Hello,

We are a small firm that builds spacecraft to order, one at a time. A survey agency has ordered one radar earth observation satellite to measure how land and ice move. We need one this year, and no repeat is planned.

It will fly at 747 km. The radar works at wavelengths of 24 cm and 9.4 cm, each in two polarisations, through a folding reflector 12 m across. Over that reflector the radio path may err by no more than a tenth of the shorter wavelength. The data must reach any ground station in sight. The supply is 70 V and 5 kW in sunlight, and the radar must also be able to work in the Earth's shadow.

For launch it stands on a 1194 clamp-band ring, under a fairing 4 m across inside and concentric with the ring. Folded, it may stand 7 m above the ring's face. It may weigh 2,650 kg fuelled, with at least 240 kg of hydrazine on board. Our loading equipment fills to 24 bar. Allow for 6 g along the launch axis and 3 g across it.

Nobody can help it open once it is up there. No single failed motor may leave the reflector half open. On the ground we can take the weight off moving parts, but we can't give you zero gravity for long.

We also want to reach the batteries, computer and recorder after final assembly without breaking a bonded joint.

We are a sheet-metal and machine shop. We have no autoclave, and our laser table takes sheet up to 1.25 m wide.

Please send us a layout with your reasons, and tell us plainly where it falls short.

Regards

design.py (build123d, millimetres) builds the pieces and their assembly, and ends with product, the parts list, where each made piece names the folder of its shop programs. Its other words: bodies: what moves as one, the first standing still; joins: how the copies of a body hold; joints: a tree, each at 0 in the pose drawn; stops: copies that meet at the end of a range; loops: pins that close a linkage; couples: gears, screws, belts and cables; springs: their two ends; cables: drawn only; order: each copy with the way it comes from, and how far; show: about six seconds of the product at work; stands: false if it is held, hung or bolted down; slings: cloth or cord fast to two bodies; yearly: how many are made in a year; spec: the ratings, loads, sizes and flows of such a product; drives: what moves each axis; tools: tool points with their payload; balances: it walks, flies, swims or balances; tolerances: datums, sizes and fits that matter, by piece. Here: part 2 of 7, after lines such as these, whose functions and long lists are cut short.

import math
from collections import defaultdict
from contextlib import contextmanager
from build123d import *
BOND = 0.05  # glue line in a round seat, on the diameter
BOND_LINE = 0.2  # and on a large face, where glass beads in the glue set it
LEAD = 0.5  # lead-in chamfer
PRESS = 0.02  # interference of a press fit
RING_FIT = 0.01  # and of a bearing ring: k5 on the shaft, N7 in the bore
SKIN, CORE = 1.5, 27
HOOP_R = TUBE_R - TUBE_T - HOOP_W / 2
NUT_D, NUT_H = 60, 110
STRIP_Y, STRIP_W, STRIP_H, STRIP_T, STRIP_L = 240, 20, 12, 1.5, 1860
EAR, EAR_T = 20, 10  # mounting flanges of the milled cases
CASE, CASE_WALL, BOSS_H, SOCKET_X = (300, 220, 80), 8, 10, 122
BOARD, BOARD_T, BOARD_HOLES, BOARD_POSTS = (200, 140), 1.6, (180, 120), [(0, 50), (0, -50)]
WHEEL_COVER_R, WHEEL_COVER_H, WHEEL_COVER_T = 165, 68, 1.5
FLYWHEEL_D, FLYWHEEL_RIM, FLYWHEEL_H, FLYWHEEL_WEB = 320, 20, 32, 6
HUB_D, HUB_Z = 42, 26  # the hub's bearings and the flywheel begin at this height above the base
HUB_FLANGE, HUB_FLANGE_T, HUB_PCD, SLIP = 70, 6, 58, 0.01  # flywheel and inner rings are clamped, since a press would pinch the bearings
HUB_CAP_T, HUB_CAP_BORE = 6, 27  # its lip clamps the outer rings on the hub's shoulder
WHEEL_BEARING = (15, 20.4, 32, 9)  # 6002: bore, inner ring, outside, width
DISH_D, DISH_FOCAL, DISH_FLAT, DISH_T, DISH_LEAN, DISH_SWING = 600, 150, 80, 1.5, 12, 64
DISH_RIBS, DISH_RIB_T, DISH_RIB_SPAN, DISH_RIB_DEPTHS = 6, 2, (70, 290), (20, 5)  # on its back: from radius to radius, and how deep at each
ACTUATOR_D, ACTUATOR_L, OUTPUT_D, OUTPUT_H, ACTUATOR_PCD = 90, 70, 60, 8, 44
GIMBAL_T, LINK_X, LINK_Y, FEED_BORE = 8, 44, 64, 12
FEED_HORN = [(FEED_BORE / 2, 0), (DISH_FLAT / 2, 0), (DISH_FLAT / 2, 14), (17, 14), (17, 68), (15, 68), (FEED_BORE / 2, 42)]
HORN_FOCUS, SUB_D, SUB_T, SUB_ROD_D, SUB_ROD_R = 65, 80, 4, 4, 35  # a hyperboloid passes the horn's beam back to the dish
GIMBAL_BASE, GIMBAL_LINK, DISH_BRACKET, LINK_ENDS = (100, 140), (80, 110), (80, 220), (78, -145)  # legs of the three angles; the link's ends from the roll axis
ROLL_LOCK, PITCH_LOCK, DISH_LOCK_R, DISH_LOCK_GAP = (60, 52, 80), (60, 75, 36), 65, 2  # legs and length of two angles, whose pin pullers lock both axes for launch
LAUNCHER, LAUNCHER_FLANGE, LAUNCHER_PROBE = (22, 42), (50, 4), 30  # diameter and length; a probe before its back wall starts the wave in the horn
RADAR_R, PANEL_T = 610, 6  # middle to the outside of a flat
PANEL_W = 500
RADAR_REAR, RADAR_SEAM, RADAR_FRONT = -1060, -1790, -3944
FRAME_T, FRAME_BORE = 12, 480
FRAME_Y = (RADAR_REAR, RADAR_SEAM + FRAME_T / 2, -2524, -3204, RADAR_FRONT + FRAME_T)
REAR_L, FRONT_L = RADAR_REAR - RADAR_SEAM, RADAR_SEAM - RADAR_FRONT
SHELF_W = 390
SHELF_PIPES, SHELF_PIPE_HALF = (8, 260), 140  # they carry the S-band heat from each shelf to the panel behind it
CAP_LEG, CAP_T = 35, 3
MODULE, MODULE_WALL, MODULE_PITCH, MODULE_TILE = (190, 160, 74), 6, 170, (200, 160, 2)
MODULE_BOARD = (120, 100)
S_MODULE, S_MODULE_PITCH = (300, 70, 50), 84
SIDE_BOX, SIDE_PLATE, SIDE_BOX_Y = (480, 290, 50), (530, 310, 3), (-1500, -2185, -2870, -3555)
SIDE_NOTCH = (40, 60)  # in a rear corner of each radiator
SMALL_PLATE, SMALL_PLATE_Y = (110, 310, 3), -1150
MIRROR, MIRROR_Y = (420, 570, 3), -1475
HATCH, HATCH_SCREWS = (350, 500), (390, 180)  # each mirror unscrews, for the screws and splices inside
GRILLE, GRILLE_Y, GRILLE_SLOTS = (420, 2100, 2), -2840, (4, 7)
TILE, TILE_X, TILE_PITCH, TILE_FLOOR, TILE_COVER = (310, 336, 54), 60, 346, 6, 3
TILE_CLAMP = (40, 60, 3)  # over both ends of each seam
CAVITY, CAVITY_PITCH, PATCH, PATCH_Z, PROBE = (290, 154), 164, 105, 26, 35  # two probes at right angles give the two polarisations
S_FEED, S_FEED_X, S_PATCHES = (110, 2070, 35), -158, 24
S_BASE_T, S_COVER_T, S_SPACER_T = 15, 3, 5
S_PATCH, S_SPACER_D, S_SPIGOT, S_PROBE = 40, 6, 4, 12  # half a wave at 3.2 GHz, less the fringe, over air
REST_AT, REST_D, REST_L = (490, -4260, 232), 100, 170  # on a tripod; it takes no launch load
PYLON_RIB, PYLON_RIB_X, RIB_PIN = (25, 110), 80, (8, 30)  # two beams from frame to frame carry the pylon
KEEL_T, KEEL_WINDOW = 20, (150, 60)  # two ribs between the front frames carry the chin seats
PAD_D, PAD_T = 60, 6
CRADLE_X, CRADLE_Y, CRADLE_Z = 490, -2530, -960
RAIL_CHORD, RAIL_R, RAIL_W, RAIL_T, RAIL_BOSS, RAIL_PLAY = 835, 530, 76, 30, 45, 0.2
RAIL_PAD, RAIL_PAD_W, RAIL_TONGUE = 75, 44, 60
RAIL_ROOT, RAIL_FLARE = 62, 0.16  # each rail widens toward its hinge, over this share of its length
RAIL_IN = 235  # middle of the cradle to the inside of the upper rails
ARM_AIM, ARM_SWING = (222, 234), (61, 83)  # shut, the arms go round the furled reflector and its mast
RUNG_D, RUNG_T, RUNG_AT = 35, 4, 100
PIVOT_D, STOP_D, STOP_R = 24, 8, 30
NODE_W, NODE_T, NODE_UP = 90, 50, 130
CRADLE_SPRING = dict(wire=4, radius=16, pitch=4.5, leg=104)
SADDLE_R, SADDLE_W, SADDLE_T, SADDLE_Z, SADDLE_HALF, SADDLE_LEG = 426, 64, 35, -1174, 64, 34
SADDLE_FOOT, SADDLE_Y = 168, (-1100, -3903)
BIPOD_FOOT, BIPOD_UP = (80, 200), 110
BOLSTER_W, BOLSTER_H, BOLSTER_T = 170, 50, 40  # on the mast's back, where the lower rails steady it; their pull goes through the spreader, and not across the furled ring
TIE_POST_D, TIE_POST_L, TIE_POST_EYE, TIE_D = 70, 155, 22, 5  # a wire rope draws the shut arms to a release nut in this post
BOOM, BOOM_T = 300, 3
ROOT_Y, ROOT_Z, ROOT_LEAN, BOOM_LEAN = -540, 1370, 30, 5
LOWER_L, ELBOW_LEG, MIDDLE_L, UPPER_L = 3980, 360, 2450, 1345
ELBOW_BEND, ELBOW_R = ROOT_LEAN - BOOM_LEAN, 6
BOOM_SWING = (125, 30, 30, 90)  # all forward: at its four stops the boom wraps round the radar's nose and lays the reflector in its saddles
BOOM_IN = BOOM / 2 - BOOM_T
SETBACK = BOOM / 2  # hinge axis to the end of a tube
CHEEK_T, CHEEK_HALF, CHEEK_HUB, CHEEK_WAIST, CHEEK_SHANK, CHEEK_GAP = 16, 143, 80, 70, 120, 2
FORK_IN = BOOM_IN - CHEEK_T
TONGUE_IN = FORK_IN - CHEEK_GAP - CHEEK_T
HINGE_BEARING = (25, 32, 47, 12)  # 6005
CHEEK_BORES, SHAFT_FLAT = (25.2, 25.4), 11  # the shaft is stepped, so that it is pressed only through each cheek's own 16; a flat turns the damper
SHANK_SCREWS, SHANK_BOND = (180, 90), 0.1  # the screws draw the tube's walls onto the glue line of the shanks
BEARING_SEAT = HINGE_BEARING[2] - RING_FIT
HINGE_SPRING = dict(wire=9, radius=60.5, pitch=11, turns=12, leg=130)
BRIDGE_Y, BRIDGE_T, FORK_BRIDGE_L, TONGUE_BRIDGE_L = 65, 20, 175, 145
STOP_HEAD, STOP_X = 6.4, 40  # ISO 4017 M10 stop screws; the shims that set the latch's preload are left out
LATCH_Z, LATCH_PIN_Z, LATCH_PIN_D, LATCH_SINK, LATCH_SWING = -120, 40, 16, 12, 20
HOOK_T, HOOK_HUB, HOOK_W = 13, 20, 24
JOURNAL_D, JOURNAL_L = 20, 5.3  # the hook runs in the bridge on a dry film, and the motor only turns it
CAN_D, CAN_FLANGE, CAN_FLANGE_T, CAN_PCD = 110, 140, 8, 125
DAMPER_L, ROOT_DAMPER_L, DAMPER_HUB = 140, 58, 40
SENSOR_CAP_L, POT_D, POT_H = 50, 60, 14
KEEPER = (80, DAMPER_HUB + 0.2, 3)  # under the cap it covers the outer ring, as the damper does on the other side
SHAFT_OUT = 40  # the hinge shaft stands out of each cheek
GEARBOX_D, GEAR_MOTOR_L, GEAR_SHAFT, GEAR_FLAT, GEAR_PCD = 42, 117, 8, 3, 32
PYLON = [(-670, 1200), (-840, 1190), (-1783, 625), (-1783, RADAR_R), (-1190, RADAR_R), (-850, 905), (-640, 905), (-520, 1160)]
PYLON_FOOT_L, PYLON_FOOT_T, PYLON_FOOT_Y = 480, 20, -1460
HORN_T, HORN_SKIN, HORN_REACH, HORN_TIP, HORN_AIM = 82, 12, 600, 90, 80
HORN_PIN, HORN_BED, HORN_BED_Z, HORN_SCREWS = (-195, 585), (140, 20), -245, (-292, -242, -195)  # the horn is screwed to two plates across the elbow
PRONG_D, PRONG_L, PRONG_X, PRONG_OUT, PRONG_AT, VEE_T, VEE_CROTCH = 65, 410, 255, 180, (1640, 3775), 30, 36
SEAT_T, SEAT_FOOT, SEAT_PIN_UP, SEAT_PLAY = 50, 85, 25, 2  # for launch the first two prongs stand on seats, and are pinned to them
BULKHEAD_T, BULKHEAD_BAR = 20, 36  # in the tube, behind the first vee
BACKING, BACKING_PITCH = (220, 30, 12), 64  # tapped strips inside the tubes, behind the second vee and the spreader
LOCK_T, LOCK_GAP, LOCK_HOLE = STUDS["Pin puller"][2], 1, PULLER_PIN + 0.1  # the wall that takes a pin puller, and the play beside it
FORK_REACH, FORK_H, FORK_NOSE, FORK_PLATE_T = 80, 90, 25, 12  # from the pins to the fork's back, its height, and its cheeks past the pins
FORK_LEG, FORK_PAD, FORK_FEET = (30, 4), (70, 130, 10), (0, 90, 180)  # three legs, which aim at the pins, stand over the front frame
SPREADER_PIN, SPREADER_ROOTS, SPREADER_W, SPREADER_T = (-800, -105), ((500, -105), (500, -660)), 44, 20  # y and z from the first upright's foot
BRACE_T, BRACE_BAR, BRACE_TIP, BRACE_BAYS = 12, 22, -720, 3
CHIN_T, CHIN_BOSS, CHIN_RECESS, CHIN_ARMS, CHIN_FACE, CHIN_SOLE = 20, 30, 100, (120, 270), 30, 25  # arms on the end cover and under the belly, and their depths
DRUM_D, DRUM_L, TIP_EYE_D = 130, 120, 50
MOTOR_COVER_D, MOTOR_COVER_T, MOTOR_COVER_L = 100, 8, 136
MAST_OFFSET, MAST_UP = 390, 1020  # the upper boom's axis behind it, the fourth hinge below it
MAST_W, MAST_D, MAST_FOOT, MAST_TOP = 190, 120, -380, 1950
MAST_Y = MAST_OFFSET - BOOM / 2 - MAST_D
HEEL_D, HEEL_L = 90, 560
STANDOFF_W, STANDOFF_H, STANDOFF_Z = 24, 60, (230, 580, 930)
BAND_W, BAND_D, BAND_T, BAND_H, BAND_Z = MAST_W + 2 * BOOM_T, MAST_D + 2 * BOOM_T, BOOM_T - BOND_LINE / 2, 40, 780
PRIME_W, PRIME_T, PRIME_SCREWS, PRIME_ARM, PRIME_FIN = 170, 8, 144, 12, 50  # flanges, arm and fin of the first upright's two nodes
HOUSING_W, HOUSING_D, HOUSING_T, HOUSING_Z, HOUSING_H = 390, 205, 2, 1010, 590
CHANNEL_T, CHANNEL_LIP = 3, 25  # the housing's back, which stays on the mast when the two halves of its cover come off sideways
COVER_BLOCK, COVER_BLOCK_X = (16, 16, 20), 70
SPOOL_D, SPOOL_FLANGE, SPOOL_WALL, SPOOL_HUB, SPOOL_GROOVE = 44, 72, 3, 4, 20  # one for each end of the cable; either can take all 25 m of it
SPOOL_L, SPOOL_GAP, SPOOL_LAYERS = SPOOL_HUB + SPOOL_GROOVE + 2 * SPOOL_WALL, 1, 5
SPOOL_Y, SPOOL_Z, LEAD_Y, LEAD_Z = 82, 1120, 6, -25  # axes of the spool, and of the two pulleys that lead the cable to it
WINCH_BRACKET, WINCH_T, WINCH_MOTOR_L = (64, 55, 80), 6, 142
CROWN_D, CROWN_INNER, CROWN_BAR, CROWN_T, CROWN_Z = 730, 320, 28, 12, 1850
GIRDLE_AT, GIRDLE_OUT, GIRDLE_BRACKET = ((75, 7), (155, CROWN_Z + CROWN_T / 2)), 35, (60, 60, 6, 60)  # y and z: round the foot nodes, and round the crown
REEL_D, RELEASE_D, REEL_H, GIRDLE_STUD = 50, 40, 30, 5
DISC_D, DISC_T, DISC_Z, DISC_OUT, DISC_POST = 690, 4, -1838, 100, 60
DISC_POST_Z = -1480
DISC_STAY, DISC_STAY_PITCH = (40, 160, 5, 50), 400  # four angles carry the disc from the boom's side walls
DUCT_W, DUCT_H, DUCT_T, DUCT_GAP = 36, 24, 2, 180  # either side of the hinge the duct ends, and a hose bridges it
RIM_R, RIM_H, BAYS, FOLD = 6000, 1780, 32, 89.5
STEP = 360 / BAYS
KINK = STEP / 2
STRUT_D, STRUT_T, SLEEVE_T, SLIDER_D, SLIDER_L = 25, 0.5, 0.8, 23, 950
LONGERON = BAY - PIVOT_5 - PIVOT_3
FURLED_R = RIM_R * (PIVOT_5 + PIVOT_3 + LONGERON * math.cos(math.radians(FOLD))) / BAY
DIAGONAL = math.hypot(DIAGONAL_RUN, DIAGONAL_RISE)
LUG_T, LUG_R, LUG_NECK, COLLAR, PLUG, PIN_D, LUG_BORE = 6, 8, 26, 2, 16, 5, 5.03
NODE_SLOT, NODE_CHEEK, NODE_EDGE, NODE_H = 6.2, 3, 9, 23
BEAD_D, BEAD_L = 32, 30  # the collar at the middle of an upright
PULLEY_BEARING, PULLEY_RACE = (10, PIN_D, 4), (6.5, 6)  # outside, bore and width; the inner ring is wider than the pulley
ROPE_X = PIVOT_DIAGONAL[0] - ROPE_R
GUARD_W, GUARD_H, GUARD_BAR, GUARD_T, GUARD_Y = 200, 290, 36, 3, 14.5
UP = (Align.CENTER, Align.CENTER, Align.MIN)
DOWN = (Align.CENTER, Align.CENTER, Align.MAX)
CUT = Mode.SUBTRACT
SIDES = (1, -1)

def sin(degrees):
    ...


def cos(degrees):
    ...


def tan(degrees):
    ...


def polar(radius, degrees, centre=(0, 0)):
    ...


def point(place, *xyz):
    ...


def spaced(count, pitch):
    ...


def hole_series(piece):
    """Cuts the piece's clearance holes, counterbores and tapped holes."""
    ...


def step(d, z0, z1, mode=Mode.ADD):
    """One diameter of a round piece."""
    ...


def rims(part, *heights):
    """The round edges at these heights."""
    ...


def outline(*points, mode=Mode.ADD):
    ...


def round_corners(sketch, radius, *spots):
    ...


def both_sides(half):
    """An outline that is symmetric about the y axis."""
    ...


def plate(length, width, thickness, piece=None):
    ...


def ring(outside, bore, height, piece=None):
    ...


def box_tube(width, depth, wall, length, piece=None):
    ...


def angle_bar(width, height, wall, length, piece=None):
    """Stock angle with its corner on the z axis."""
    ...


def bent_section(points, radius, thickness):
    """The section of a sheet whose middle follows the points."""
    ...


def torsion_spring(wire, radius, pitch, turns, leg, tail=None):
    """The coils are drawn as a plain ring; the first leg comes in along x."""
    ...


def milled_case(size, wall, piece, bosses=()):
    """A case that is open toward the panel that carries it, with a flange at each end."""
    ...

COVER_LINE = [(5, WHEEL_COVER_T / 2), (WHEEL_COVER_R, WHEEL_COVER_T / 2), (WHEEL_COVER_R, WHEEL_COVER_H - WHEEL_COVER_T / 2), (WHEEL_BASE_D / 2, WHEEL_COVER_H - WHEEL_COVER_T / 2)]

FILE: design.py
HUB_CAP_H = 2 * WHEEL_BEARING[3] - FLYWHEEL_WEB + HUB_CAP_T


def make_hub_cap():
    with BuildPart() as cap:
        step(HUB_FLANGE, 0, HUB_CAP_H)
        step(HUB_D + 0.1, 0, HUB_CAP_H - HUB_CAP_T, CUT)
        Hole(HUB_CAP_BORE / 2)
        chamfer(rims(cap, 0, HUB_CAP_H), LEAD)
        hole_series("Hub cap")
    return cap.part


def make_wheel_cover():
    with BuildPart() as cover:
        revolve(Plane.XZ * bent_section(COVER_LINE, 3 * WHEEL_COVER_T, WHEEL_COVER_T), Axis.Z)
        hole_series("Wheel cover")
    return cover.part


def make_gimbal_case():
    with BuildPart() as case:
        step(ACTUATOR_D, 0, ACTUATOR_L)
        chamfer(rims(case, 0, ACTUATOR_L), 2)
        step(OUTPUT_D + 0.2, ACTUATOR_L - 12, ACTUATOR_L, CUT)
        hole_series("Gimbal case")
    return case.part


def make_gimbal_output():
    with BuildPart() as output:
        step(OUTPUT_D, ACTUATOR_L - 11.9, ACTUATOR_L + OUTPUT_H)
        hole_series("Gimbal output")
    return output.part


def make_gimbal_base():
    return angle_bar(*GIMBAL_BASE, GIMBAL_T, ACTUATOR_D, "Gimbal base")


def make_gimbal_link():
    return angle_bar(*GIMBAL_LINK, GIMBAL_T, LINK_ENDS[0] - LINK_ENDS[1], "Gimbal link")


def make_roll_lock_bracket():
    return angle_bar(*ROLL_LOCK[:2], LOCK_T, ROLL_LOCK[2], "Roll lock bracket")


def make_pitch_lock_bracket():
    return angle_bar(*PITCH_LOCK[:2], LOCK_T, PITCH_LOCK[2], "Pitch lock bracket")


def make_dish_arm():
    return angle_bar(*DISH_BRACKET, GIMBAL_T, OUTPUT_D, "Dish arm")


DISH_VERTEX = DISH_T - DISH_FLAT**2 / (16 * DISH_FOCAL)
SUB_TOP = DISH_FOCAL + SUB_T


def on_dish(radius, behind=0):
    """A point of the paraboloid, or so far behind it."""
    return polar(behind, math.degrees(math.atan2(-2 * DISH_FOCAL, radius)), (radius, DISH_VERTEX + radius**2 / (4 * DISH_FOCAL)))


def on_subreflector(radius):
    """A point of the hyperboloid whose foci are the horn's and the dish's, and whose edge lies level with the dish's."""
    c = (DISH_FOCAL - HORN_FOCUS) / 2
    a = (math.hypot(SUB_D / 2, 2 * c) - SUB_D / 2) / 2
    return radius, HORN_FOCUS + c + a * math.sqrt(1 + radius**2 / (c**2 - a**2))


def make_dish():
    radii = [(DISH_FLAT + (DISH_D - DISH_FLAT) * k / 12) / 2 for k in range(13)]
    front, back = ([on_dish(radius, behind) for radius in radii] for behind in (0, DISH_T))
    with BuildPart() as dish:
        with BuildSketch(Plane.XZ):
            with BuildLine():
                Spline(*front)
                Line(front[-1], back[-1])
                Spline(*back[:0:-1], (back[0][0], 0))
                Polyline((back[0][0], 0), (FEED_BORE / 2, 0), (FEED_BORE / 2, DISH_T), front[0])
            make_face()
        revolve(axis=Axis.Z)
        hole_series("Dish")
    return dish.part


def make_dish_rib():
    inner, outer = DISH_RIB_SPAN
    radii = [inner + (outer - inner) * k / 8 for k in range(9)]
    edge = [on_dish(radius, DISH_T + BOND / 2) for radius in radii]
    back = [on_dish(radius, DISH_T + depth) for radius, depth in zip((inner, radii[4], outer), (DISH_RIB_DEPTHS[0], sum(DISH_RIB_DEPTHS) / 2, DISH_RIB_DEPTHS[1]))]
    with BuildPart() as rib:
        with BuildSketch():
            with BuildLine():
                for k in range(0, 8, 2):
                    ThreePointArc(*edge[k : k + 3])
                Line(edge[-1], back[-1])
                ThreePointArc(*back[::-1])
                Line(back[0], edge[0])
            make_face()
        extrude(amount=DISH_RIB_T)
    return rib.part


def make_subreflector():
    spots = [on_subreflector(1 + (SUB_D / 2 - 1) * k / 6) for k in range(7)]
    with BuildPart() as mirror:
        with BuildSketch(Plane.XZ):
            with BuildLine():
                for k in (0, 2, 4):
                    ThreePointArc(*spots[k : k + 3])
                Polyline(spots[-1], (SUB_D / 2, SUB_TOP), (0, SUB_TOP), (0, spots[0][1]), spots[0])
            make_face()
        revolve(axis=Axis.Z)
        hole_series("Subreflector")
    return mirror.part


SUB_ROD_FOOT = DISH_T + 4


def make_subreflector_rod():
    return ring(SUB_ROD_D, 0, DISH_VERTEX + SUB_TOP - SUB_ROD_FOOT)


def make_feed_horn():
    with BuildPart() as horn:
        with BuildSketch(Plane.XZ):
            outline(*FEED_HORN)
        revolve(axis=Axis.Z)
        hole_series("Feed horn")
    return horn.part


def make_feed_launcher():
    (d, length), (flange, thickness) = LAUNCHER, LAUNCHER_FLANGE
    with BuildPart() as adapter:
        with BuildSketch():
            RectangleRounded(flange, flange, 6)
        extrude(amount=thickness)
        step(d, 0, length)
        with Locations(Pos(0, 0, LAUNCHER_PROBE) * Rot(90, 0, 0)):
            Cylinder(4, d, align=UP)  # the coaxial socket
        step(FEED_BORE, 0, LAUNCHER_PROBE + 4, CUT)
        with Locations(Pos(0, 0, LAUNCHER_PROBE) * Rot(90, 0, 0)):
            step(1.3, FEED_BORE / 2 - 3, FEED_BORE / 2 + 1)  # its probe, a quarter of a guide wave from the back wall
        hole_series("Feed launcher")
    return adapter.part


# ---------------------------------------------------------------- Radar structure


def make_radar_frame():
    with BuildPart() as rib:
        with BuildSketch() as shape:
            RegularPolygon(RADAR_R - PANEL_T, 8, major_radius=False, rotation=22.5)
            RegularPolygon(FRAME_BORE, 8, major_radius=False, rotation=22.5, mode=CUT)
            fillet(shape.vertices(), 6)
        extrude(amount=FRAME_T)
        hole_series("Radar frame")
    return rib.part


def make_end_cover():
    with BuildPart() as cover:
        with BuildSketch():
            RegularPolygon(RADAR_R + CAP_T, 8, major_radius=False, rotation=22.5)
        extrude(amount=PANEL_T)
        hole_series("End cover")
    return cover.part


PYLON_RIB_L = FRAME_Y[0] - FRAME_T - FRAME_Y[1]
KEEL_L, KEEL_H = FRAME_Y[3] - FRAME_T - FRAME_Y[4], RADAR_R - PANEL_T - FRAME_BORE
CHIN_X = BOOM / 2 + SPREADER_T + LOCK_GAP + LOCK_T / 2  # the middle of a chin seat


def make_pylon_rib():
    return plate(PYLON_RIB[0], PYLON_RIB_L, PYLON_RIB[1], "Pylon rib")


def make_keel_rib():
    with BuildPart() as rib:
        with BuildSketch():
            Rectangle(KEEL_L, KEEL_H)
            with GridLocations(KEEL_WINDOW[0] + 50, 0, 3, 1):
                RectangleRounded(*KEEL_WINDOW, 20, mode=CUT)
        extrude(amount=KEEL_T / 2, both=True)
        hole_series("Keel rib")
    return rib.part


def make_chin_seat():
    """Drawn about the lower edge of the end cover. It passes over the saddle's leg, and its boss is as thick as a pin puller's nose is long."""
    (up, back), (y, z) = CHIN_ARMS, CHIN_PIN
    hollow = [(75, -CHIN_SOLE), (4, -55), (-CHIN_FACE, 55)]
    with BuildPart() as seat:
        with BuildSketch() as shape:
            outline((0, up), (0, 0), (back, 0), (back, -CHIN_SOLE), hollow[0], (45, -55), hollow[1], polar(CHIN_BOSS, -50, (y, z)), polar(CHIN_BOSS, 160, (y, z)), (-75, 55), hollow[2], (-CHIN_FACE, up))
            round_corners(shape, 7, *hollow)
            with Locations((y, z)):
                Circle(CHIN_BOSS)
            with Locations((2, 0)):  # relief for the cutter and the cover's edge
                Circle(9, mode=CUT)
        extrude(amount=CHIN_T / 2, both=True)
        with Locations((y, z)):
            step(CHIN_RECESS, LOCK_T / 2, CHIN_T, CUT)
            step(CHIN_RECESS, -CHIN_T, -LOCK_T / 2, CUT)
        hole_series("Chin seat")
    return seat.part


FORK_HALF = HORN_T / 2 + HORN_SKIN + LOCK_GAP + LOCK_T


def make_horn_fork():
    """Stock channel, with its back on the x axis."""
    with BuildPart() as fork:
        with BuildSketch():
            outline(*both_sides([(FORK_HALF - LOCK_T, LOCK_T), (FORK_HALF - LOCK_T, FORK_REACH + FORK_NOSE), (FORK_HALF, FORK_REACH + FORK_NOSE), (FORK_HALF, 0)]))
        extrude(amount=FORK_H / 2, both=True)
        hole_series("Horn fork")
    return fork.part


def fork_legs():
    """For each leg its pad, and where its axis meets the pad and the fork's plate."""
    for degrees in FORK_FEET:
        pad = NOSE * Pos(0, 0, PANEL_T) * Rot(0, 0, degrees) * Pos(HOOP_R, 0)
        foot = point(pad, 0, 0, FORK_PAD[2])
        yield pad, foot, HORN_LOCK.position + (foot - HORN_LOCK.position) * ((FORK_REACH + FORK_PLATE_T) / (foot - HORN_LOCK.position).Y)


def make_fork_plate():
    (x, _, low), (_, _, high), _ = (head - HORN_LOCK.position for *_, head in fork_legs())
    with BuildPart() as base:
        with BuildSketch() as shape:
            outline(*both_sides([(x + 38, low - 32), (x + 38, low + 20), (FORK_HALF + 6, FORK_H / 2), (30, high + 30)]))
            fillet(shape.vertices(), 12)
        extrude(amount=FORK_PLATE_T)
        hole_series("Fork plate")
    return base.part


def make_fork_pad():
    with BuildPart() as pad:
        with BuildSketch():
            RectangleRounded(*FORK_PAD[:2], 12)
        extrude(amount=FORK_PAD[2])
        hole_series("Fork pad")
    return pad.part


def make_rear_panel():
    return plate(PANEL_W, REAR_L, PANEL_T, "Rear panel")


def make_hatch_panel():
    with BuildPart() as panel:
        with BuildSketch():
            Rectangle(PANEL_W, REAR_L)
            with Locations((0, MIRROR_Y - RADAR_REAR + REAR_L / 2)):
                RectangleRounded(*HATCH, 30, mode=CUT)
        extrude(amount=PANEL_T)
        hole_series("Hatch panel")
    return panel.part


def make_rear_top_panel():
    return plate(PANEL_W, REAR_L, PANEL_T, "Rear top panel")


def make_rear_side_panel():
    return plate(PANEL_W, REAR_L, PANEL_T, "Rear side panel")


def make_feed_panel():
    return plate(PANEL_W, FRONT_L, PANEL_T, "Feed panel")


def make_module_panel():
    return plate(PANEL_W, FRONT_L, PANEL_T, "Module panel")


def make_side_panel():
    return plate(PANEL_W, FRONT_L, PANEL_T, "Side panel")


def make_lower_panel():
    return plate(PANEL_W, FRONT_L, PANEL_T, "Lower panel")


def make_bottom_panel():
    return plate(PANEL_W, FRONT_L, PANEL_T, "Bottom panel")


def make_shelf_heat_pipe():
    near, far = STRIP_H / 2, RADAR_R - PANEL_T - FRAME_BORE - STRIP_H / 2
    with BuildPart() as pipe:
        extrude(bent_section([(-SHELF_PIPE_HALF, near), (SHELF_PIPE_HALF, near), (SHELF_PIPE_HALF, far), (-SHELF_PIPE_HALF, far)], 3 * STRIP_H, STRIP_H), amount=STRIP_W / 2, both=True)
    return pipe.part


def make_module_shelf():
    return plate(SHELF_W, FRONT_L, PANEL_T, "Module shelf")


def make_unit_shelf():
    return plate(SHELF_W, FRONT_L, PANEL_T, "Unit shelf")


CAP_TIP = polar(CAP_LEG, -22.5)
CAP_EDGE = polar(CAP_T, 67.5, CAP_TIP)
CAP_SECTION = [(0, 0), CAP_TIP, CAP_EDGE, (0, CAP_T / cos(22.5)), (-CAP_EDGE[0], CAP_EDGE[1]), (-CAP_TIP[0], CAP_TIP[1])]


def make_corner_cap():
    with BuildPart() as cap:
        with BuildSketch():
            outline(*CAP_SECTION)
        extrude(amount=REAR_L + FRONT_L)
    return cap.part


def make_module_case():
    return milled_case(MODULE, MODULE_WALL, "Module case")


def make_module_board():
    return plate(*MODULE_BOARD, BOARD_T)


def make_module_radiator():
    return plate(*MODULE_TILE)


def make_s_band_module():
    length, width, height = S_MODULE
    with BuildPart() as module:
        Box(length, width, height, align=UP)
        Box(length + 2 * EAR, width, EAR_T, align=UP)
        hole_series("S-band module")
    return module.part


def make_radar_case():
    return milled_case(SIDE_BOX, CASE_WALL, "Radar case")


def make_radar_board():
    return plate(*BOARD, BOARD_T)


def make_case_radiator():
    length, width, thickness = SIDE_PLATE
    with BuildPart() as sheet:
        with BuildSketch():
            Rectangle(length, width)
            with GridLocations(0, width / 4, 1, 3):
                SlotOverall(length - 30, 5, mode=CUT)
            with Locations((length / 2, -width / 2)):
                RectangleRounded(2 * SIDE_NOTCH[0], 2 * SIDE_NOTCH[1], 8, mode=CUT)
        extrude(amount=thickness)
    return sheet.part


def make_small_radiator():
    return plate(*SMALL_PLATE)


def make_mirror():
    return plate(*MIRROR, "Mirror")


def make_grille():
    (width, length, thickness), (rows, columns) = GRILLE, GRILLE_SLOTS
    with BuildPart() as sheet:
        with BuildSketch():
            Rectangle(width, length)
            with GridLocations(width / rows, length / columns, rows, columns):
                RectangleRounded(width / rows - 45, length / columns - 40, 10, mode=CUT)
        extrude(amount=thickness)
    return sheet.part


def make_feed_tray():
    with BuildPart() as tray:
        Box(*TILE, align=UP)
        with BuildSketch(Plane.XY.offset(TILE_FLOOR)):
            with GridLocations(0, CAVITY_PITCH, 1, 2):
                RectangleRounded(*CAVITY, 12)
        extrude(amount=TILE[2], mode=CUT)
        with GridLocations(0, CAVITY_PITCH, 1, 2):
            Cylinder(10, PATCH_Z, align=UP)  # a patch is earthed at its middle
        hole_series("Feed tray")
    return tray.part


def make_feed_patch():
    return plate(PATCH, PATCH, SKIN)


def make_feed_cover():
    return plate(TILE[0] - 8, TILE[1] - 8, TILE_COVER)


def make_tile_clamp():
    with BuildPart() as clamp:
        with BuildSketch():
            RectangleRounded(*TILE_CLAMP[:2], 8)
        extrude(amount=TILE_CLAMP[2])
    return clamp.part


S_BASE_W = S_FEED[0] - 2 * S_COVER_T


def make_s_feed_base():
    return plate(S_BASE_W, S_FEED[1], S_BASE_T, "S-feed base")


def make_s_feed_spacer():  # a patch is earthed at its middle
    with BuildPart() as spacer:
        step(S_SPACER_D, 0, S_SPACER_T)
        step(S_SPIGOT - BOND, -S_SPACER_T, 0)
        chamfer(rims(spacer, -S_SPACER_T), LEAD)
    return spacer.part


def make_s_feed_patch():
    return plate(S_PATCH, S_PATCH, 0.5)


def make_s_feed_cover():
    width, length, height = S_FEED
    with BuildPart() as cover:
        Box(width, length, height, align=UP)
        Box(S_BASE_W, length, height - S_COVER_T, align=UP, mode=CUT)
    return cover.part


def make_boom_rest():
    with BuildPart() as rest:
        step(REST_D, -REST_L / 2, REST_L / 2)
        fillet(rims(rest, -REST_L / 2, REST_L / 2), 30)
        hole_series("Boom rest")
    return rest.part


def make_strut_pad():
    return ring(PAD_D, 0, PAD_T)


def make_bipod_foot():
    return plate(*BIPOD_FOOT, PAD_T)


# ---------------------------------------------------------------- Launch cradle

RAIL_HALF = math.degrees(math.asin(RAIL_CHORD / 2 / RAIL_R))
RAIL_CENTRE = (RAIL_CHORD / 2, RAIL_R * cos(RAIL_HALF))

RUNG_SHARE = math.degrees(math.asin(RUNG_AT / 2 / RAIL_R)) / RAIL_HALF
RUNG_AIM = RAIL_HALF * (1 - RUNG_SHARE)  # from a rail's chord to its first rung
BACK_RUNG_AIM = ARM_AIM[0] - ARM_AIM[1] - 180 + RUNG_AIM  # and to the rung on the other side of the hinge
LEG_AIM = math.degrees(math.asin((CRADLE_SPRING["radius"] + (RUNG_D + CRADLE_SPRING["wire"]) / 2) / RUNG_AT))
CRADLE_SPRING["turns"] = 15 + (2 * LEG_AIM - RUNG_AIM - BACK_RUNG_AIM - 180) / 360
LOWER_RAIL_IN = RAIL_IN - RAIL_PLAY - RAIL_T


def shut_arms():
    """How far each arm swings until the lower rails lie on the bolsters."""
    back = SADDLE_Z - FURLED_R - MAST_Y - MAST_D - CHANNEL_T - BOLSTER_H
    x, y = CRADLE_X, back + RAIL_R - RAIL_W / 2 - CRADLE_Z  # the middle of their arc, from the first hinge
    reach = math.hypot(x, y)
    upper = 360 + math.degrees(math.atan2(y, x) - math.acos((reach**2 + RAIL_CHORD**2 - RAIL_R**2) / (2 * reach * RAIL_CHORD)))
    knee = polar(RAIL_CHORD, upper)
    lower = 270 + RAIL_HALF + math.degrees(math.atan2(y - knee[1], x - knee[0]))
    return upper - ARM_AIM[0], lower - ARM_AIM[1] - upper + ARM_AIM[0]


def on_rail(share, out=0):
    """A point on the rail's arc: share 0 at its hinge, 1 at its far end."""
    return polar(RAIL_R + out, -90 + RAIL_HALF * (2 * share - 1), RAIL_CENTRE)


def cradle_rail(k):
    swing, far = ARM_SWING[k], (RAIL_CHORD, 0)
    with BuildPart() as rail:
        with BuildSketch() as shape:
            SlotArc(Edge.make_three_point_arc(on_rail(0), on_rail(0.5), on_rail(1)), RAIL_W)
            with Locations(far):
                Circle(RAIL_BOSS)
            fillet([v for v in shape.vertices() if v.X > RAIL_CHORD / 2 and abs(abs(math.dist((v.X, v.Y), RAIL_CENTRE) - RAIL_R) - RAIL_W / 2) < 1e-3], 20)
            Circle(RAIL_ROOT)
            outline(*(polar(RAIL_ROOT, side * 80 - RAIL_HALF * (1 - RAIL_FLARE)) for side in SIDES), *(on_rail(RAIL_FLARE, side * RAIL_W / 2) for side in SIDES))
            before = [Vector(v) for v in shape.vertices()]
            for reach, aim in ((RAIL_PAD, 0), (RAIL_TONGUE, 270))[: k + 1]:
                with Locations(polar(reach / 2, aim - ARM_AIM[k], far)):
                    SlotCenterToCenter(reach, RAIL_PAD_W, aim - ARM_AIM[k])
            fillet([v for v in shape.vertices() if abs(math.dist((v.X, v.Y), far) - RAIL_BOSS) < 1e-3 and Vector(v) not in before], 6)
            for share in (0.285, 0.385, 0.615, 0.715):  # lattice
                SlotArc(Edge.make_three_point_arc(*(on_rail(share + d) for d in (-0.022, 0, 0.022))), RAIL_W - 36, mode=CUT)
            SlotArc(Edge.make_three_point_arc(*(polar(STOP_R, 180 - a) for a in (1, swing / 2, swing - 1))), STOP_D + 0.9, mode=CUT)  # stop slot
            Circle(PIVOT_D / 2 + 0.05, mode=CUT)
            with Locations((RAIL_CHORD, 0)):
                Circle(PIVOT_D / 2, mode=CUT)
            with Locations(polar(STOP_R, 180 + ARM_AIM[1] - ARM_AIM[0], (RAIL_CHORD, 0))):
                Circle((STOP_D - PRESS) / 2, mode=CUT)
            with Locations(on_rail(RUNG_SHARE), on_rail(1 - RUNG_SHARE)):
                Circle(RUNG_D / 2 + 0.1, mode=CUT)
        extrude(amount=RAIL_T)
    return rail.part


def make_upper_rail():
    return cradle_rail(0)


def make_lower_rail():
    return cradle_rail(1)


NODE_RUNG = polar(RUNG_AT, ARM_AIM[0] + BACK_RUNG_AIM)


def make_cradle_node():
    with BuildPart() as node:
        with BuildSketch() as side:
            Circle(NODE_W / 2)
            outline((-NODE_W / 2, 0), (NODE_W / 2, 0), (NODE_W / 2, 45), (NODE_W / 2 + 15, 70), (NODE_W / 2 + 15, NODE_UP), (-NODE_W / 2, NODE_UP))
            fillet(side.vertices().sort_by_distance((NODE_W / 2, 45))[0], 10)
            Circle(PIVOT_D / 2, mode=CUT)
            with Locations(polar(STOP_R, 180 + ARM_AIM[0])):
                Circle((STOP_D - PRESS) / 2, mode=CUT)
            with Locations(NODE_RUNG):
                Circle(RUNG_D / 2 + 0.1, mode=CUT)
        extrude(amount=NODE_T / 2, both=True)
    return node.part


def make_long_rung():  # the rungs end flush in the rails and stay open, to vent
    return ring(RUNG_D, RUNG_D - 2 * RUNG_T, 2 * (RAIL_IN + RAIL_T))


def make_short_rung():
    return ring(RUNG_D, RUNG_D - 2 * RUNG_T, 2 * RAIL_IN - 2)


def make_cradle_shaft():
    length = 2 * (RAIL_IN + RAIL_T)
    with BuildPart() as shaft:
        step(PIVOT_D - BOND, 0, length)
        chamfer(rims(shaft, 0, length), 1)
    return shaft.part


def make_cradle_spring():
    return torsion_spring(**CRADLE_SPRING)


def make_tie_post():
    with BuildPart() as post:
        step(TIE_POST_D, 0, TIE_POST_L)
        step(NUT_D + BOND, TIE_POST_L - NUT_H, TIE_POST_L, CUT)
        chamfer(rims(post, 0, TIE_POST_L), 1)
        hole_series("Tie post")
    return post.part


def make_tie_stud():
    with BuildPart() as stud:
        step(10, 0, 70)
        chamfer(rims(stud, 70), 1)
        step(TIE_D, 0, 40, CUT)
    return stud.part


def make_bolster():
    radius = RAIL_R - RAIL_W / 2
    with BuildPart() as bolster:
        with BuildSketch():
            Rectangle(BOLSTER_W, BOLSTER_H, align=(Align.CENTER, Align.MIN))
            with Locations((0, BOLSTER_H - radius)):
                Circle(radius, mode=Mode.INTERSECT)
        extrude(amount=BOLSTER_T / 2, both=True)
    return bolster.part


def make_bolster_shim():
    return plate(BOLSTER_W, BOLSTER_T, CHANNEL_T)


def make_saddle():
    with BuildPart() as saddle:
        with BuildSketch() as shape:
            SlotArc(Edge.make_three_point_arc(*(polar(SADDLE_R, 90 + a) for a in (-SADDLE_HALF, 0, SADDLE_HALF))), SADDLE_W)
            for side in SIDES:  # a leg lies on each lower slope, clear of the corner cap
                with Locations(Pos(0, -SADDLE_Z) * Rot(0, 0, side * 45) * Pos(-side * SADDLE_FOOT, -RADAR_R)):
                    outline(*((side * x, y) for x, y in [(38, 0), (-30, 0), (-46, -4), (-282, -4), (-282, -SADDLE_LEG), (38, -SADDLE_LEG)]))
            fillet([v for v in shape.vertices() if abs(math.hypot(v.X, v.Y) - SADDLE_R - SADDLE_W / 2) < 1e-3 and abs(v.X) < SADDLE_R / 2], 10)
        extrude(amount=SADDLE_T)
        hole_series("Saddle")
    return saddle.part




def nose_aim(half):
    """Where a cheek's slanted edge leaves its round end."""
    return math.degrees(math.atan2(CHEEK_WAIST, half) - math.acos(CHEEK_HUB / math.hypot(half, CHEEK_WAIST)))


def nose(half):
    """The round end of a cheek about the origin, which widens toward +y."""
    x, y = polar(CHEEK_HUB, nose_aim(half))
    Circle(CHEEK_HUB)
    outline((-x, y), (x, y), (half, CHEEK_WAIST), (half, SETBACK), (-half, SETBACK), (-half, CHEEK_WAIST))


def bearing_seat():
    _, _, outside, width = HINGE_BEARING
    step(outside - 6, 0, CHEEK_T, CUT)
    step(BEARING_SEAT, CHEEK_T - width, CHEEK_T, CUT)
    with Locations((0, 0, CHEEK_T)):
        Cone(BEARING_SEAT / 2, BEARING_SEAT / 2 + LEAD, LEAD, align=DOWN, mode=CUT)


def make_fork_cheek():
    with BuildPart() as cheek:
        with BuildSketch():
            with Locations(Rot(0, 0, 180)):
                nose(CHEEK_HALF)
        extrude(amount=CHEEK_T)
        with Locations((0, -SETBACK - CHEEK_SHANK / 2)):
            Box(2 * CHEEK_HALF, CHEEK_SHANK, CHEEK_T - SHANK_BOND, align=UP)  # the shank, bonded and screwed in the tube
        bearing_seat()
        hole_series("Fork cheek")
    return cheek.part


def tongue_cheek(bore, piece):
    shank = BOOM_IN - SHANK_BOND - TONGUE_IN
    with BuildPart() as cheek:
        with BuildSketch():
            nose(CHEEK_HALF)
            Circle(bore / 2, mode=CUT)
        extrude(amount=CHEEK_T)
        with Locations((0, SETBACK + CHEEK_SHANK / 2)):
            Box(2 * CHEEK_HALF, CHEEK_SHANK, shank, align=UP)  # the shank, bonded and screwed in the tube
        with BuildSketch():
            with Locations(*((x, SETBACK + CHEEK_SHANK / 2) for x in spaced(2, 130))):
                RectangleRounded(100, 60, 15)
        extrude(amount=shank, mode=CUT)
        hole_series(piece)
    return cheek.part


def make_tongue_cheek():
    return tongue_cheek(CHEEK_BORES[0], "Tongue cheek")


def make_entry_cheek():
    return tongue_cheek(CHEEK_BORES[1], "Entry cheek")


def make_fork_bridge():
    narrow, top = TONGUE_IN - 3, -STOP_HEAD
    with BuildPart() as bridge:
        with BuildSketch() as shape:
            half = [(narrow, top), (narrow, -CHEEK_WAIST), (FORK_IN, -CHEEK_WAIST), (FORK_IN, -FORK_BRIDGE_L)]
            outline(*half, *((-x, y) for x, y in half[::-1]))
            fillet([v for v in shape.vertices() if abs(abs(v.X) - narrow) < 1e-3 and v.Y < top - 1], 9)
        extrude(amount=BRIDGE_T)
        with Locations((0, LATCH_Z)):
            step(GEARBOX_D + 1, BRIDGE_T - LATCH_SINK, BRIDGE_T, CUT)
            step(25.1, BRIDGE_T - LATCH_SINK - 2.7, BRIDGE_T, CUT)
            step(JOURNAL_D, 0, BRIDGE_T, CUT)
        hole_series("Fork bridge")
    return bridge.part


def make_tongue_bridge():
    return plate(2 * TONGUE_IN, TONGUE_BRIDGE_L, BRIDGE_T, "Tongue bridge")


def make_latch_hook():
    grip, left = LATCH_PIN_Z - LATCH_Z + LATCH_PIN_D / 2, LATCH_PIN_D / 2 + 0.3
    with BuildPart() as hook:
        with BuildSketch() as shape:
            outline((-HOOK_HUB, -HOOK_HUB), (HOOK_HUB, -HOOK_HUB), (left + HOOK_W, grip - 50), (left + HOOK_W, grip + HOOK_W), (-16, grip + HOOK_W),
                    (-16, grip + 3), (-5, grip), (left, grip), (left, grip - 30), (-HOOK_HUB, 80))  # the claw's tip slopes, to draw the pin in
            fillet([v for v in shape.vertices() if abs(v.X - left) < 1e-3], 5)
            fillet([v for v in shape.vertices() if v.Y < 0 or v.Y > grip + 10], 10)
        extrude(amount=HOOK_T)
        step(JOURNAL_D - 0.06, -JOURNAL_L, 0)
        Hole(GEAR_SHAFT / 2 + 0.01)
        hole_series("Latch hook")
    return hook.part


SHAFT_ENDS = (-BOOM_IN - SHAFT_OUT, -TONGUE_IN - CHEEK_T, TONGUE_IN, TONGUE_IN + CHEEK_T, BOOM_IN + SHAFT_OUT)
SHAFT_STEPS = (HINGE_BEARING[0] + RING_FIT, *(bore + 2 * PRESS for bore in CHEEK_BORES), HINGE_BEARING[0] + RING_FIT)


def make_hinge_shaft():
    with BuildPart() as shaft:
        for d, low, high in zip(SHAFT_STEPS, SHAFT_ENDS, SHAFT_ENDS[1:]):
            step(d, low, high)
        chamfer(rims(shaft, SHAFT_ENDS[0], SHAFT_ENDS[-1]), 1)
        with Locations(*((SHAFT_FLAT + 5, 0, side * (BOOM_IN + SHAFT_OUT / 2 + 2)) for side in SIDES)):
            Box(10, 30, SHAFT_OUT, mode=CUT)
    return shaft.part


SPACER_L = BOOM_IN - HINGE_BEARING[3] - TONGUE_IN - CHEEK_T


def make_hinge_spacer():
    return ring(HINGE_BEARING[1] - 1, HINGE_BEARING[0] + 0.25, SPACER_L)


MANDREL_L = 2 * TONGUE_IN - 1


def make_spring_mandrel():
    with BuildPart() as mandrel:
        step(0.9 * (2 * HINGE_SPRING["radius"] - HINGE_SPRING["wire"]), 0, MANDREL_L)
        Hole(HINGE_BEARING[0] / 2 + 0.25)
        chamfer(rims(mandrel, 0, MANDREL_L), 1)
    return mandrel.part


def make_hinge_spring():
    return torsion_spring(**HINGE_SPRING)


def can(length, bore, end, piece, recess=None):
    with BuildPart() as cup:
        step(CAN_FLANGE, 0, CAN_FLANGE_T)
        step(CAN_D, 0, length)
        step(bore, 0, length - end, CUT)
        if recess:
            step(recess[0] + 0.2, 0, recess[2], CUT)
        chamfer(rims(cup, length), 4)
        chamfer(rims(cup, 0), 1)
        hole_series(piece)
    return cup.part


def make_damper_can():  # vane, fluid, compensator and heater are sealed in it
    return can(DAMPER_L, DAMPER_HUB + 0.2, DAMPER_L - SHAFT_OUT - 4, "Damper can")


def make_damper_rotor():
    with BuildPart() as hub:
        step(DAMPER_HUB, 0, SHAFT_OUT + 1.9)
        with BuildSketch():
            Circle(HINGE_BEARING[0] / 2 + 0.03)
            with Locations((SHAFT_FLAT + 0.02, 0)):
                Rectangle(10, 30, align=(Align.MIN, Align.CENTER), mode=CUT)
        extrude(amount=SHAFT_OUT - 1, mode=CUT)
    return hub.part


def make_root_damper_can():
    return can(ROOT_DAMPER_L, DAMPER_HUB + 0.2, ROOT_DAMPER_L - SHAFT_OUT - 4, "Root damper can")


def make_sensor_cap():
    return can(SENSOR_CAP_L, POT_D + BOND, 6, "Sensor cap", KEEPER)


def make_bearing_keeper():
    return ring(*KEEPER)


def make_potentiometer():
    return ring(POT_D, 34.2, POT_H)


def make_potentiometer_rotor():
    return ring(34, HINGE_BEARING[0] + BOND, POT_H)


def make_motor_cover():
    with BuildPart() as cover:
        step(MOTOR_COVER_D, 0, MOTOR_COVER_L)
        step(MOTOR_COVER_D - 2 * MOTOR_COVER_T, 0, GEAR_MOTOR_L + 3, CUT)
        chamfer(rims(cover, MOTOR_COVER_L), 6)
        hole_series("Motor cover")
    return cover.part


def make_harness_drum():
    with BuildPart() as drum:
        step(DRUM_D, 0, DRUM_L)
        step(DRUM_D - 12, 0, DRUM_L - 8, CUT)
        chamfer(rims(drum, DRUM_L), 4)
        hole_series("Harness drum")
    return drum.part


def pylon_plate(side, piece):
    with BuildPart() as cheek:
        with BuildSketch() as shape:
            Circle(CHEEK_HUB)
            rim = [polar(CHEEK_HUB, -20), polar(CHEEK_HUB, 160), *((y - ROOT_Y, z - ROOT_Z) for y, z in PYLON)]
            outline(*((side * y, z) for y, z in rim))
            hollow = [Vector(side * rim[k][0], rim[k][1]) for k in (2, 7)]
            fillet([v for v in shape.vertices() if any((Vector(v) - h).length < 1e-3 for h in hollow)], 12)
        extrude(amount=CHEEK_T)
        bearing_seat()
        hole_series(piece)
    return cheek.part


def make_right_pylon_plate():
    return pylon_plate(1, "Right pylon plate")


def make_left_pylon_plate():
    return pylon_plate(-1, "Left pylon plate")


def make_pylon_foot():
    return plate(2 * FORK_IN, PYLON_FOOT_L, PYLON_FOOT_T, "Pylon foot")


def make_pylon_front():
    return plate(2 * BOOM_IN, round(math.dist(*PYLON[1:3])) - 20, BOOM_T)


def make_pylon_back():
    return plate(2 * BOOM_IN, round(math.dist(*PYLON[6:8])) - 20, BOOM_T, "Pylon back")


ELBOW_ENDS = [Rot(0, 0, -ELBOW_BEND / 2) * Pos(0, -ELBOW_LEG), Rot(0, 0, 180 + ELBOW_BEND / 2) * Pos(0, -ELBOW_LEG)]


def elbow_line(out):
    """A line along the elbow from one setback to the other, so far behind its middle."""
    x, y, _ = point(ELBOW_ENDS[0], out, SETBACK)
    return [(x, y), (out / cos(ELBOW_BEND / 2), 0), (x, -y)]


def make_elbow_plate():
    with BuildPart() as cheek:
        with BuildSketch() as shape:
            outline(*elbow_line(BOOM_IN), *elbow_line(-BOOM_IN)[::-1])
            fillet([v for v in shape.vertices() if abs(v.Y) < 1e-3 and v.X < 0], ELBOW_R + BOOM_T / 2)
            fillet([v for v in shape.vertices() if abs(v.Y) < 1e-3 and v.X > 0], ELBOW_R - BOOM_T / 2)
            with Locations(*ELBOW_ENDS):
                nose(BOOM_IN)
        extrude(amount=CHEEK_T)
        with Locations(*ELBOW_ENDS):
            bearing_seat()
        hole_series("Elbow plate")
    return cheek.part


def elbow_skin(side, piece):
    with BuildPart() as skin:
        extrude(bent_section(elbow_line(side * (BOOM_IN + BOOM_T / 2)), ELBOW_R, BOOM_T), amount=BOOM_IN, both=True)
        hole_series(piece)
    return skin.part


def make_elbow_front():
    return elbow_skin(-1, "Elbow front")


def make_elbow_back():
    return elbow_skin(1, "Elbow back")


HORN = ELBOW_ENDS[1] * Rot(0, 0, 180 + HORN_AIM)


def horn_layer(thickness, piece):
    low, kink, high = (Vector(p) for p in elbow_line(-BOOM / 2))
    rim = [low + (kink - low) * 0.1, low + (kink - low) * 0.9, high + (kink - high) * 0.9, high + (kink - high) * 0.4,
           point(HORN, -BOOM / 2, HORN_REACH - 20), point(HORN, -BOOM / 2, HORN_REACH + 20), point(HORN, -BOOM / 2 - HORN_TIP, HORN_REACH + 30)]
    with BuildPart() as layer:
        with BuildSketch():
            outline(*((p.X, p.Y) for p in rim))
        extrude(amount=thickness)
        hole_series(piece)
    return layer.part


def make_horn_skin():
    return horn_layer(HORN_SKIN, "Horn skin")


def make_horn_core():
    return horn_layer(HORN_T, "Horn core")


def make_horn_bed():
    return plate(2 * FORK_IN, *HORN_BED, "Horn bed")


def make_bulkhead():
    with BuildPart() as rib:
        with BuildSketch():
            RectangleRounded(2 * (BOOM_IN - SHANK_BOND), 2 * (BOOM_IN - SHANK_BOND), 2 * BOOM_T)
            RectangleRounded(2 * (BOOM_IN - BULKHEAD_BAR), 2 * (BOOM_IN - BULKHEAD_BAR), 40, mode=CUT)
        extrude(amount=BULKHEAD_T / 2, both=True)
        hole_series("Bulkhead")
    return rib.part


def make_backing_strip():
    return plate(*BACKING, "Backing strip")


def make_lower_boom():
    return box_tube(BOOM, BOOM, BOOM_T, LOWER_L - 2 * SETBACK, "Lower boom")


def make_middle_boom():
    return box_tube(BOOM, BOOM, BOOM_T, MIDDLE_L - 2 * SETBACK, "Middle boom")


def make_upper_boom():
    return box_tube(BOOM, BOOM, BOOM_T, UPPER_L - SETBACK, "Upper boom")


def make_boom_cap():
    with BuildPart() as cap:
        with BuildSketch():
            Circle(BOOM / 2)
            Circle(BOOM_IN, mode=CUT)
            split(bisect_by=Plane.YZ)
        extrude(amount=BOOM)
    return cap.part


def make_boom_cap_side():
    with BuildPart() as side:
        with BuildSketch():
            Circle(BOOM_IN - BOND)
            split(bisect_by=Plane.YZ)
            Rectangle(50, 2 * CHEEK_HALF, align=(Align.MAX, Align.CENTER))
            with Locations((BOOM_IN / 2, 0)):
                Circle(TIP_EYE_D / 2, mode=CUT)
        extrude(amount=BOOM_T)
    return side.part


VEE_TIP = PRONG_X - PRONG_D / 2 + 6


def make_rest_vee():
    reach, tip = PRONG_OUT + PRONG_L / 2 - BOOM / 2, VEE_T / 2
    half = [(100, 0), (100, -14), (62, -14), (VEE_TIP - 18, tip - reach), (VEE_TIP, tip - reach), (VEE_TIP, -tip - reach), (VEE_TIP - 40, -tip - reach), (VEE_CROTCH / 2 + 8, -VEE_CROTCH)]
    with BuildPart() as vee:
        with BuildSketch() as shape:
            outline(*both_sides(half))
            round_corners(shape, 9, *both_sides([half[2], half[3], half[7]]))
        extrude(amount=VEE_T)
        hole_series("Rest vee")
    return vee.part


def make_rest_prong():
    return ring(PRONG_D, 0, PRONG_L, "Rest prong")


ROOT_DROP = BOOM_SWING[0] - ROOT_LEAN - 90  # the folded lower boom slopes down by this angle
PRONG_TIP = ROOT_Z - PRONG_AT[0] * sin(ROOT_DROP) - (PRONG_OUT + PRONG_L) * cos(ROOT_DROP) - (SEAT_T / 2 + SEAT_PIN_UP * sin(ROOT_DROP)) * tan(ROOT_DROP)
SEAT_WALL = PRONG_X + PRONG_D / 2 + SEAT_PLAY


def make_prong_seat():
    """Drawn about the radar's axis: it straddles a corner cap, and its wall carries a pin puller."""
    corner, top = Rot(0, 0, -22.5) * Pos(0, RADAR_R / cos(22.5)), PRONG_TIP + 2 * SEAT_PIN_UP
    ridge = tuple(point(corner, *CAP_SECTION[3]))[:2]
    slope = [tuple(point(Rot(0, 0, -45), SEAT_FOOT + along - RADAR_R * tan(22.5), RADAR_R + up))[:2] for along, up in ((-45, CAP_T), (-45, 0), (14, 0), (14, 15))]
    heel, wall = PRONG_X - PRONG_D / 2, SEAT_WALL + CHEEK_T
    inside = [(wall, slope[-1][1] + slope[-1][0] - wall), (SEAT_WALL, PRONG_TIP)]
    with BuildPart() as seat:
        with BuildSketch() as shape:
            outline((heel, ridge[1]), ridge, *slope, inside[0], (wall, top), (SEAT_WALL, top), inside[1], (heel, PRONG_TIP))
            round_corners(shape, 5.5, inside[1])
            round_corners(shape, 8, inside[0])
            with Locations(ridge, slope[0]):  # reliefs for the cutter
                Circle(5.5, mode=CUT)
        extrude(amount=SEAT_T / 2, both=True)
        hole_series("Prong seat")
    return seat.part


def make_mast():
    return box_tube(MAST_W, MAST_D, BOOM_T, MAST_TOP - MAST_FOOT, "Mast")


def make_mast_lid():
    return plate(MAST_W, MAST_D, BOOM_T)


def make_mast_band():
    return box_tube(BAND_W, BAND_D, BAND_T, BAND_H)


def make_mast_heel():
    return box_tube(MAST_W, HEEL_D, BOOM_T, HEEL_L, "Mast heel")


def make_heel_lid():
    return plate(MAST_W, MAST_D + HEEL_D, BOOM_T, "Heel lid")


def make_standoff():
    with BuildPart() as block:
        with BuildSketch():
            with Locations((0, 8)):
                Rectangle(STANDOFF_W, MAST_Y - 8, align=(Align.CENTER, Align.MIN))
            Circle(STRUT_D / 2 + BOND, mode=CUT)
        extrude(amount=STANDOFF_H)
    return block.part


def make_spreader_cheek():
    """Two legs from the upper boom's side, past the end of the furled ring, to a pin at the radar's chin."""
    with BuildPart() as cheek:
        with BuildSketch() as shape:
            for root in SPREADER_ROOTS:
                SlotCenterPoint((Vector(root) + Vector(SPREADER_PIN)) / 2, root, SPREADER_W)
            fillet(shape.vertices().sort_by_distance((SPREADER_PIN[0] + 2.5 * SPREADER_W, SPREADER_PIN[1] - SPREADER_W / 2))[0], 8)
        extrude(amount=SPREADER_T)
        hole_series("Spreader cheek")
    return cheek.part


BRACE_NODES = [BRACE_TIP + BRACE_BAR + k * (MAST_Y - HEEL_D - BRACE_TIP - 2.5 * BRACE_BAR) / BRACE_BAYS for k in range(BRACE_BAYS + 1)]


def make_spreader_brace():
    """A lattice between the cheeks, whose notch holds the mast and its heel."""
    half = BOOM / 2 - BRACE_BAR
    with BuildPart() as brace:
        with BuildSketch() as shape:
            outline(*both_sides([(BOOM / 2, BRACE_TIP), (BOOM / 2, MAST_Y + MAST_D), (MAST_W / 2 + BOND_LINE, MAST_Y + MAST_D), (MAST_W / 2 + BOND_LINE, MAST_Y - HEEL_D - BOND_LINE)]))
            for near, far in zip(BRACE_NODES, BRACE_NODES[1:]):
                low, high = near + BRACE_BAR / 2, far - BRACE_BAR / 2
                outline((-half, low), (half - 1.6 * BRACE_BAR, low), (-half, high - 1.4 * BRACE_BAR), mode=CUT)
                outline((half, high), (1.6 * BRACE_BAR - half, high), (half, low + 1.4 * BRACE_BAR), mode=CUT)
            fillet([v for v in shape.vertices() if BRACE_NODES[0] < v.Y < BRACE_NODES[-1]], 8)
        extrude(amount=BRACE_T / 2, both=True)
        hole_series("Spreader brace")
    return brace.part


def make_girdle_bracket():
    return angle_bar(*GIRDLE_BRACKET, "Girdle bracket")


def make_girdle_reel():  # as it stands after release, with the band coiled up in it
    with BuildPart() as reel:
        step(REEL_D, -REEL_H, 0)
        with Locations(Pos(0, 0, -REEL_H / 2) * Rot(0, 90, 0)):
            step(GIRDLE_STUD, REEL_D / 2 - 2, REEL_D / 2 + 16)  # the stud on the band's end
        hole_series("Girdle reel")
    return reel.part


def make_girdle_release():
    with BuildPart() as nut:
        step(RELEASE_D, -REEL_H, 0)
        with Locations(Pos(0, 0, -REEL_H / 2) * Rot(0, 90, 0)):
            step(18, 0, RELEASE_D / 2 + 6)
            step(GIRDLE_STUD, RELEASE_D / 2 - 8, RELEASE_D / 2 + 6, CUT)
        hole_series("Girdle release")
    return nut.part


BACK_HALF, HOUSING_HALF = (HOUSING_W - CHANNEL_T) / 2 - HOUSING_T, (HOUSING_W - HOUSING_T) / 2
BACK_LINE = [(-BACK_HALF, CHANNEL_LIP), (-BACK_HALF, CHANNEL_T / 2), (BACK_HALF, CHANNEL_T / 2), (BACK_HALF, CHANNEL_LIP)]
HOUSING_LINE = [(HOUSING_HALF, 0), (HOUSING_HALF, HOUSING_D - HOUSING_T / 2), (0.5, HOUSING_D - HOUSING_T / 2)]


def channel(line, thickness, piece):
    with BuildPart() as sheet:
        extrude(bent_section(line, 2 * thickness, thickness), amount=HOUSING_H / 2, both=True)
        hole_series(piece)
    return sheet.part


def make_housing_back():
    return channel(BACK_LINE, CHANNEL_T, "Housing back")


def make_winch_housing():
    return channel(HOUSING_LINE, HOUSING_T, "Winch housing")


def make_cover_block():
    return plate(*COVER_BLOCK, "Cover block")


def make_housing_lid():
    with BuildPart() as lid:
        with BuildSketch():
            RectangleRounded(HOUSING_W, HOUSING_D, 2 * HOUSING_T, align=(Align.CENTER, Align.MIN))
            Rectangle(MAST_W + 0.6, 2 * (MAST_D + CHANNEL_T), mode=CUT)
        extrude(amount=HOUSING_T)
        hole_series("Housing lid")
    return lid.part


def make_winch_bracket():
    return angle_bar(*WINCH_BRACKET[:2], WINCH_T, WINCH_BRACKET[2], "Winch bracket")


def make_spool():
    with BuildPart() as spool:
        step(22, 0, SPOOL_HUB)
        step(SPOOL_FLANGE, SPOOL_HUB, SPOOL_L)
        with BuildSketch(Plane.XY.offset(SPOOL_HUB + SPOOL_WALL)):
            Circle(SPOOL_FLANGE / 2)
            Circle(SPOOL_D / 2, mode=CUT)
        extrude(amount=SPOOL_GROOVE, mode=CUT)
        Hole(GEAR_SHAFT / 2 + 0.01)
        hole_series("Spool")
    return spool.part


LEAD_BLOCK = (2 * ROPE_X - PULLEY_RACE[1], MAST_Y - HEEL_D, 2 * (-NODE_EDGE - LEAD_Z))


def make_lead_block():
    return plate(*LEAD_BLOCK, "Lead block")


def make_crown():
    with BuildPart() as crown:
        with BuildSketch():
            for d in (CROWN_D, CROWN_INNER):
                Circle(d / 2)
                Circle(d / 2 - CROWN_BAR, mode=CUT)
            with PolarLocations((CROWN_D + CROWN_INNER) / 4 - CROWN_BAR / 2, 4):
                Rectangle((CROWN_D - CROWN_INNER) / 2, CROWN_BAR)
        extrude(amount=CROWN_T)
        hole_series("Crown")
    return crown.part


def make_crown_arm():
    with BuildPart() as arm:
        with BuildSketch():
            foot = RIM_H + NODE_EDGE - CROWN_Z
            outline((-20, foot), (-20, -20), (-40, 0), (-220, 0), (-220, -20), (-PRIME_FIN, foot))
        extrude(amount=CROWN_T)
        hole_series("Crown arm")
    return arm.part


def make_launch_cover():
    with BuildPart() as disc:
        with BuildSketch():
            Circle(DISC_D / 2)
            with Locations((0, DISC_POST_Z - DISC_Z)):
                Rectangle(DISC_POST, DISC_POST)
        extrude(amount=DISC_T)
        hole_series("Launch cover")
    return disc.part


def make_cover_post():
    return plate(DISC_POST, DISC_POST, DISC_OUT, "Cover post")


def make_cover_stay():
    return angle_bar(*DISC_STAY, "Cover stay")


DUCT_Z = DISC_POST_Z + DISC_POST / 2 + 1


def make_cable_duct():
    return box_tube(DUCT_W, DUCT_H, DUCT_T, MAST_FOOT - BOOM_T - 1 + MAST_UP - DUCT_GAP)


def make_short_duct():
    return box_tube(DUCT_W, DUCT_H, DUCT_T, -MAST_UP - DUCT_GAP - DUCT_Z)


# ---------------------------------------------------------------- Reflector

TUBE_START = LUG_NECK + COLLAR
ARMS = (Rot(0, 0, -KINK), Rot(0, 0, 180 + KINK))


def make_upright():
    return ring(STRUT_D, STRUT_D - 2 * STRUT_T, RIM_H - 2 * (NODE_H + COLLAR))


def make_upright_collar():
    return ring(BEAD_D, STRUT_D + 0.2, BEAD_L)


def make_longeron():
    return ring(STRUT_D, STRUT_D - 2 * STRUT_T, LONGERON - 2 * TUBE_START)


def make_diagonal_sleeve():  # the cable draws it against the slider's collar, which stops the opening rim
    return ring(STRUT_D, STRUT_D - 2 * SLEEVE_T, DIAGONAL - 2 * TUBE_START)


def make_diagonal_slider():
    return ring(SLIDER_D, SLIDER_D - 2 * STRUT_T, SLIDER_L)


def plug(z, tube, wall):
    """A collar and a hollow spigot that is bonded in a tube."""
    step(STRUT_D, z, z + COLLAR)
    step(tube - 2 * wall - 2 * BOND, z, z + COLLAR + PLUG)
    step(tube - 2 * wall - 3, z + COLLAR + 1, z + COLLAR + PLUG, CUT)


def chevron(reach, near, far):
    drop = reach * tan(KINK)
    near, far = near / cos(KINK), far / cos(KINK)
    outline((-reach, near - drop), (0, near), (reach, near - drop), (reach, far - drop), (0, far), (-reach, far - drop))


def guard_lean():
    """Furled, the guards overlap like scales: each edge meets the back of the next, which stops the fold."""
    lean = 0
    for _ in range(3):
        lean = math.degrees(math.asin((GUARD_W / 2 - (FURLED_R * cos(lean) + GUARD_Y) * tan(STEP) + GUARD_T / tan(2 * STEP)) / FURLED_R))
    return lean


GUARD_SEAT = Rot(0, 0, guard_lean()) * Pos(0, GUARD_Y)
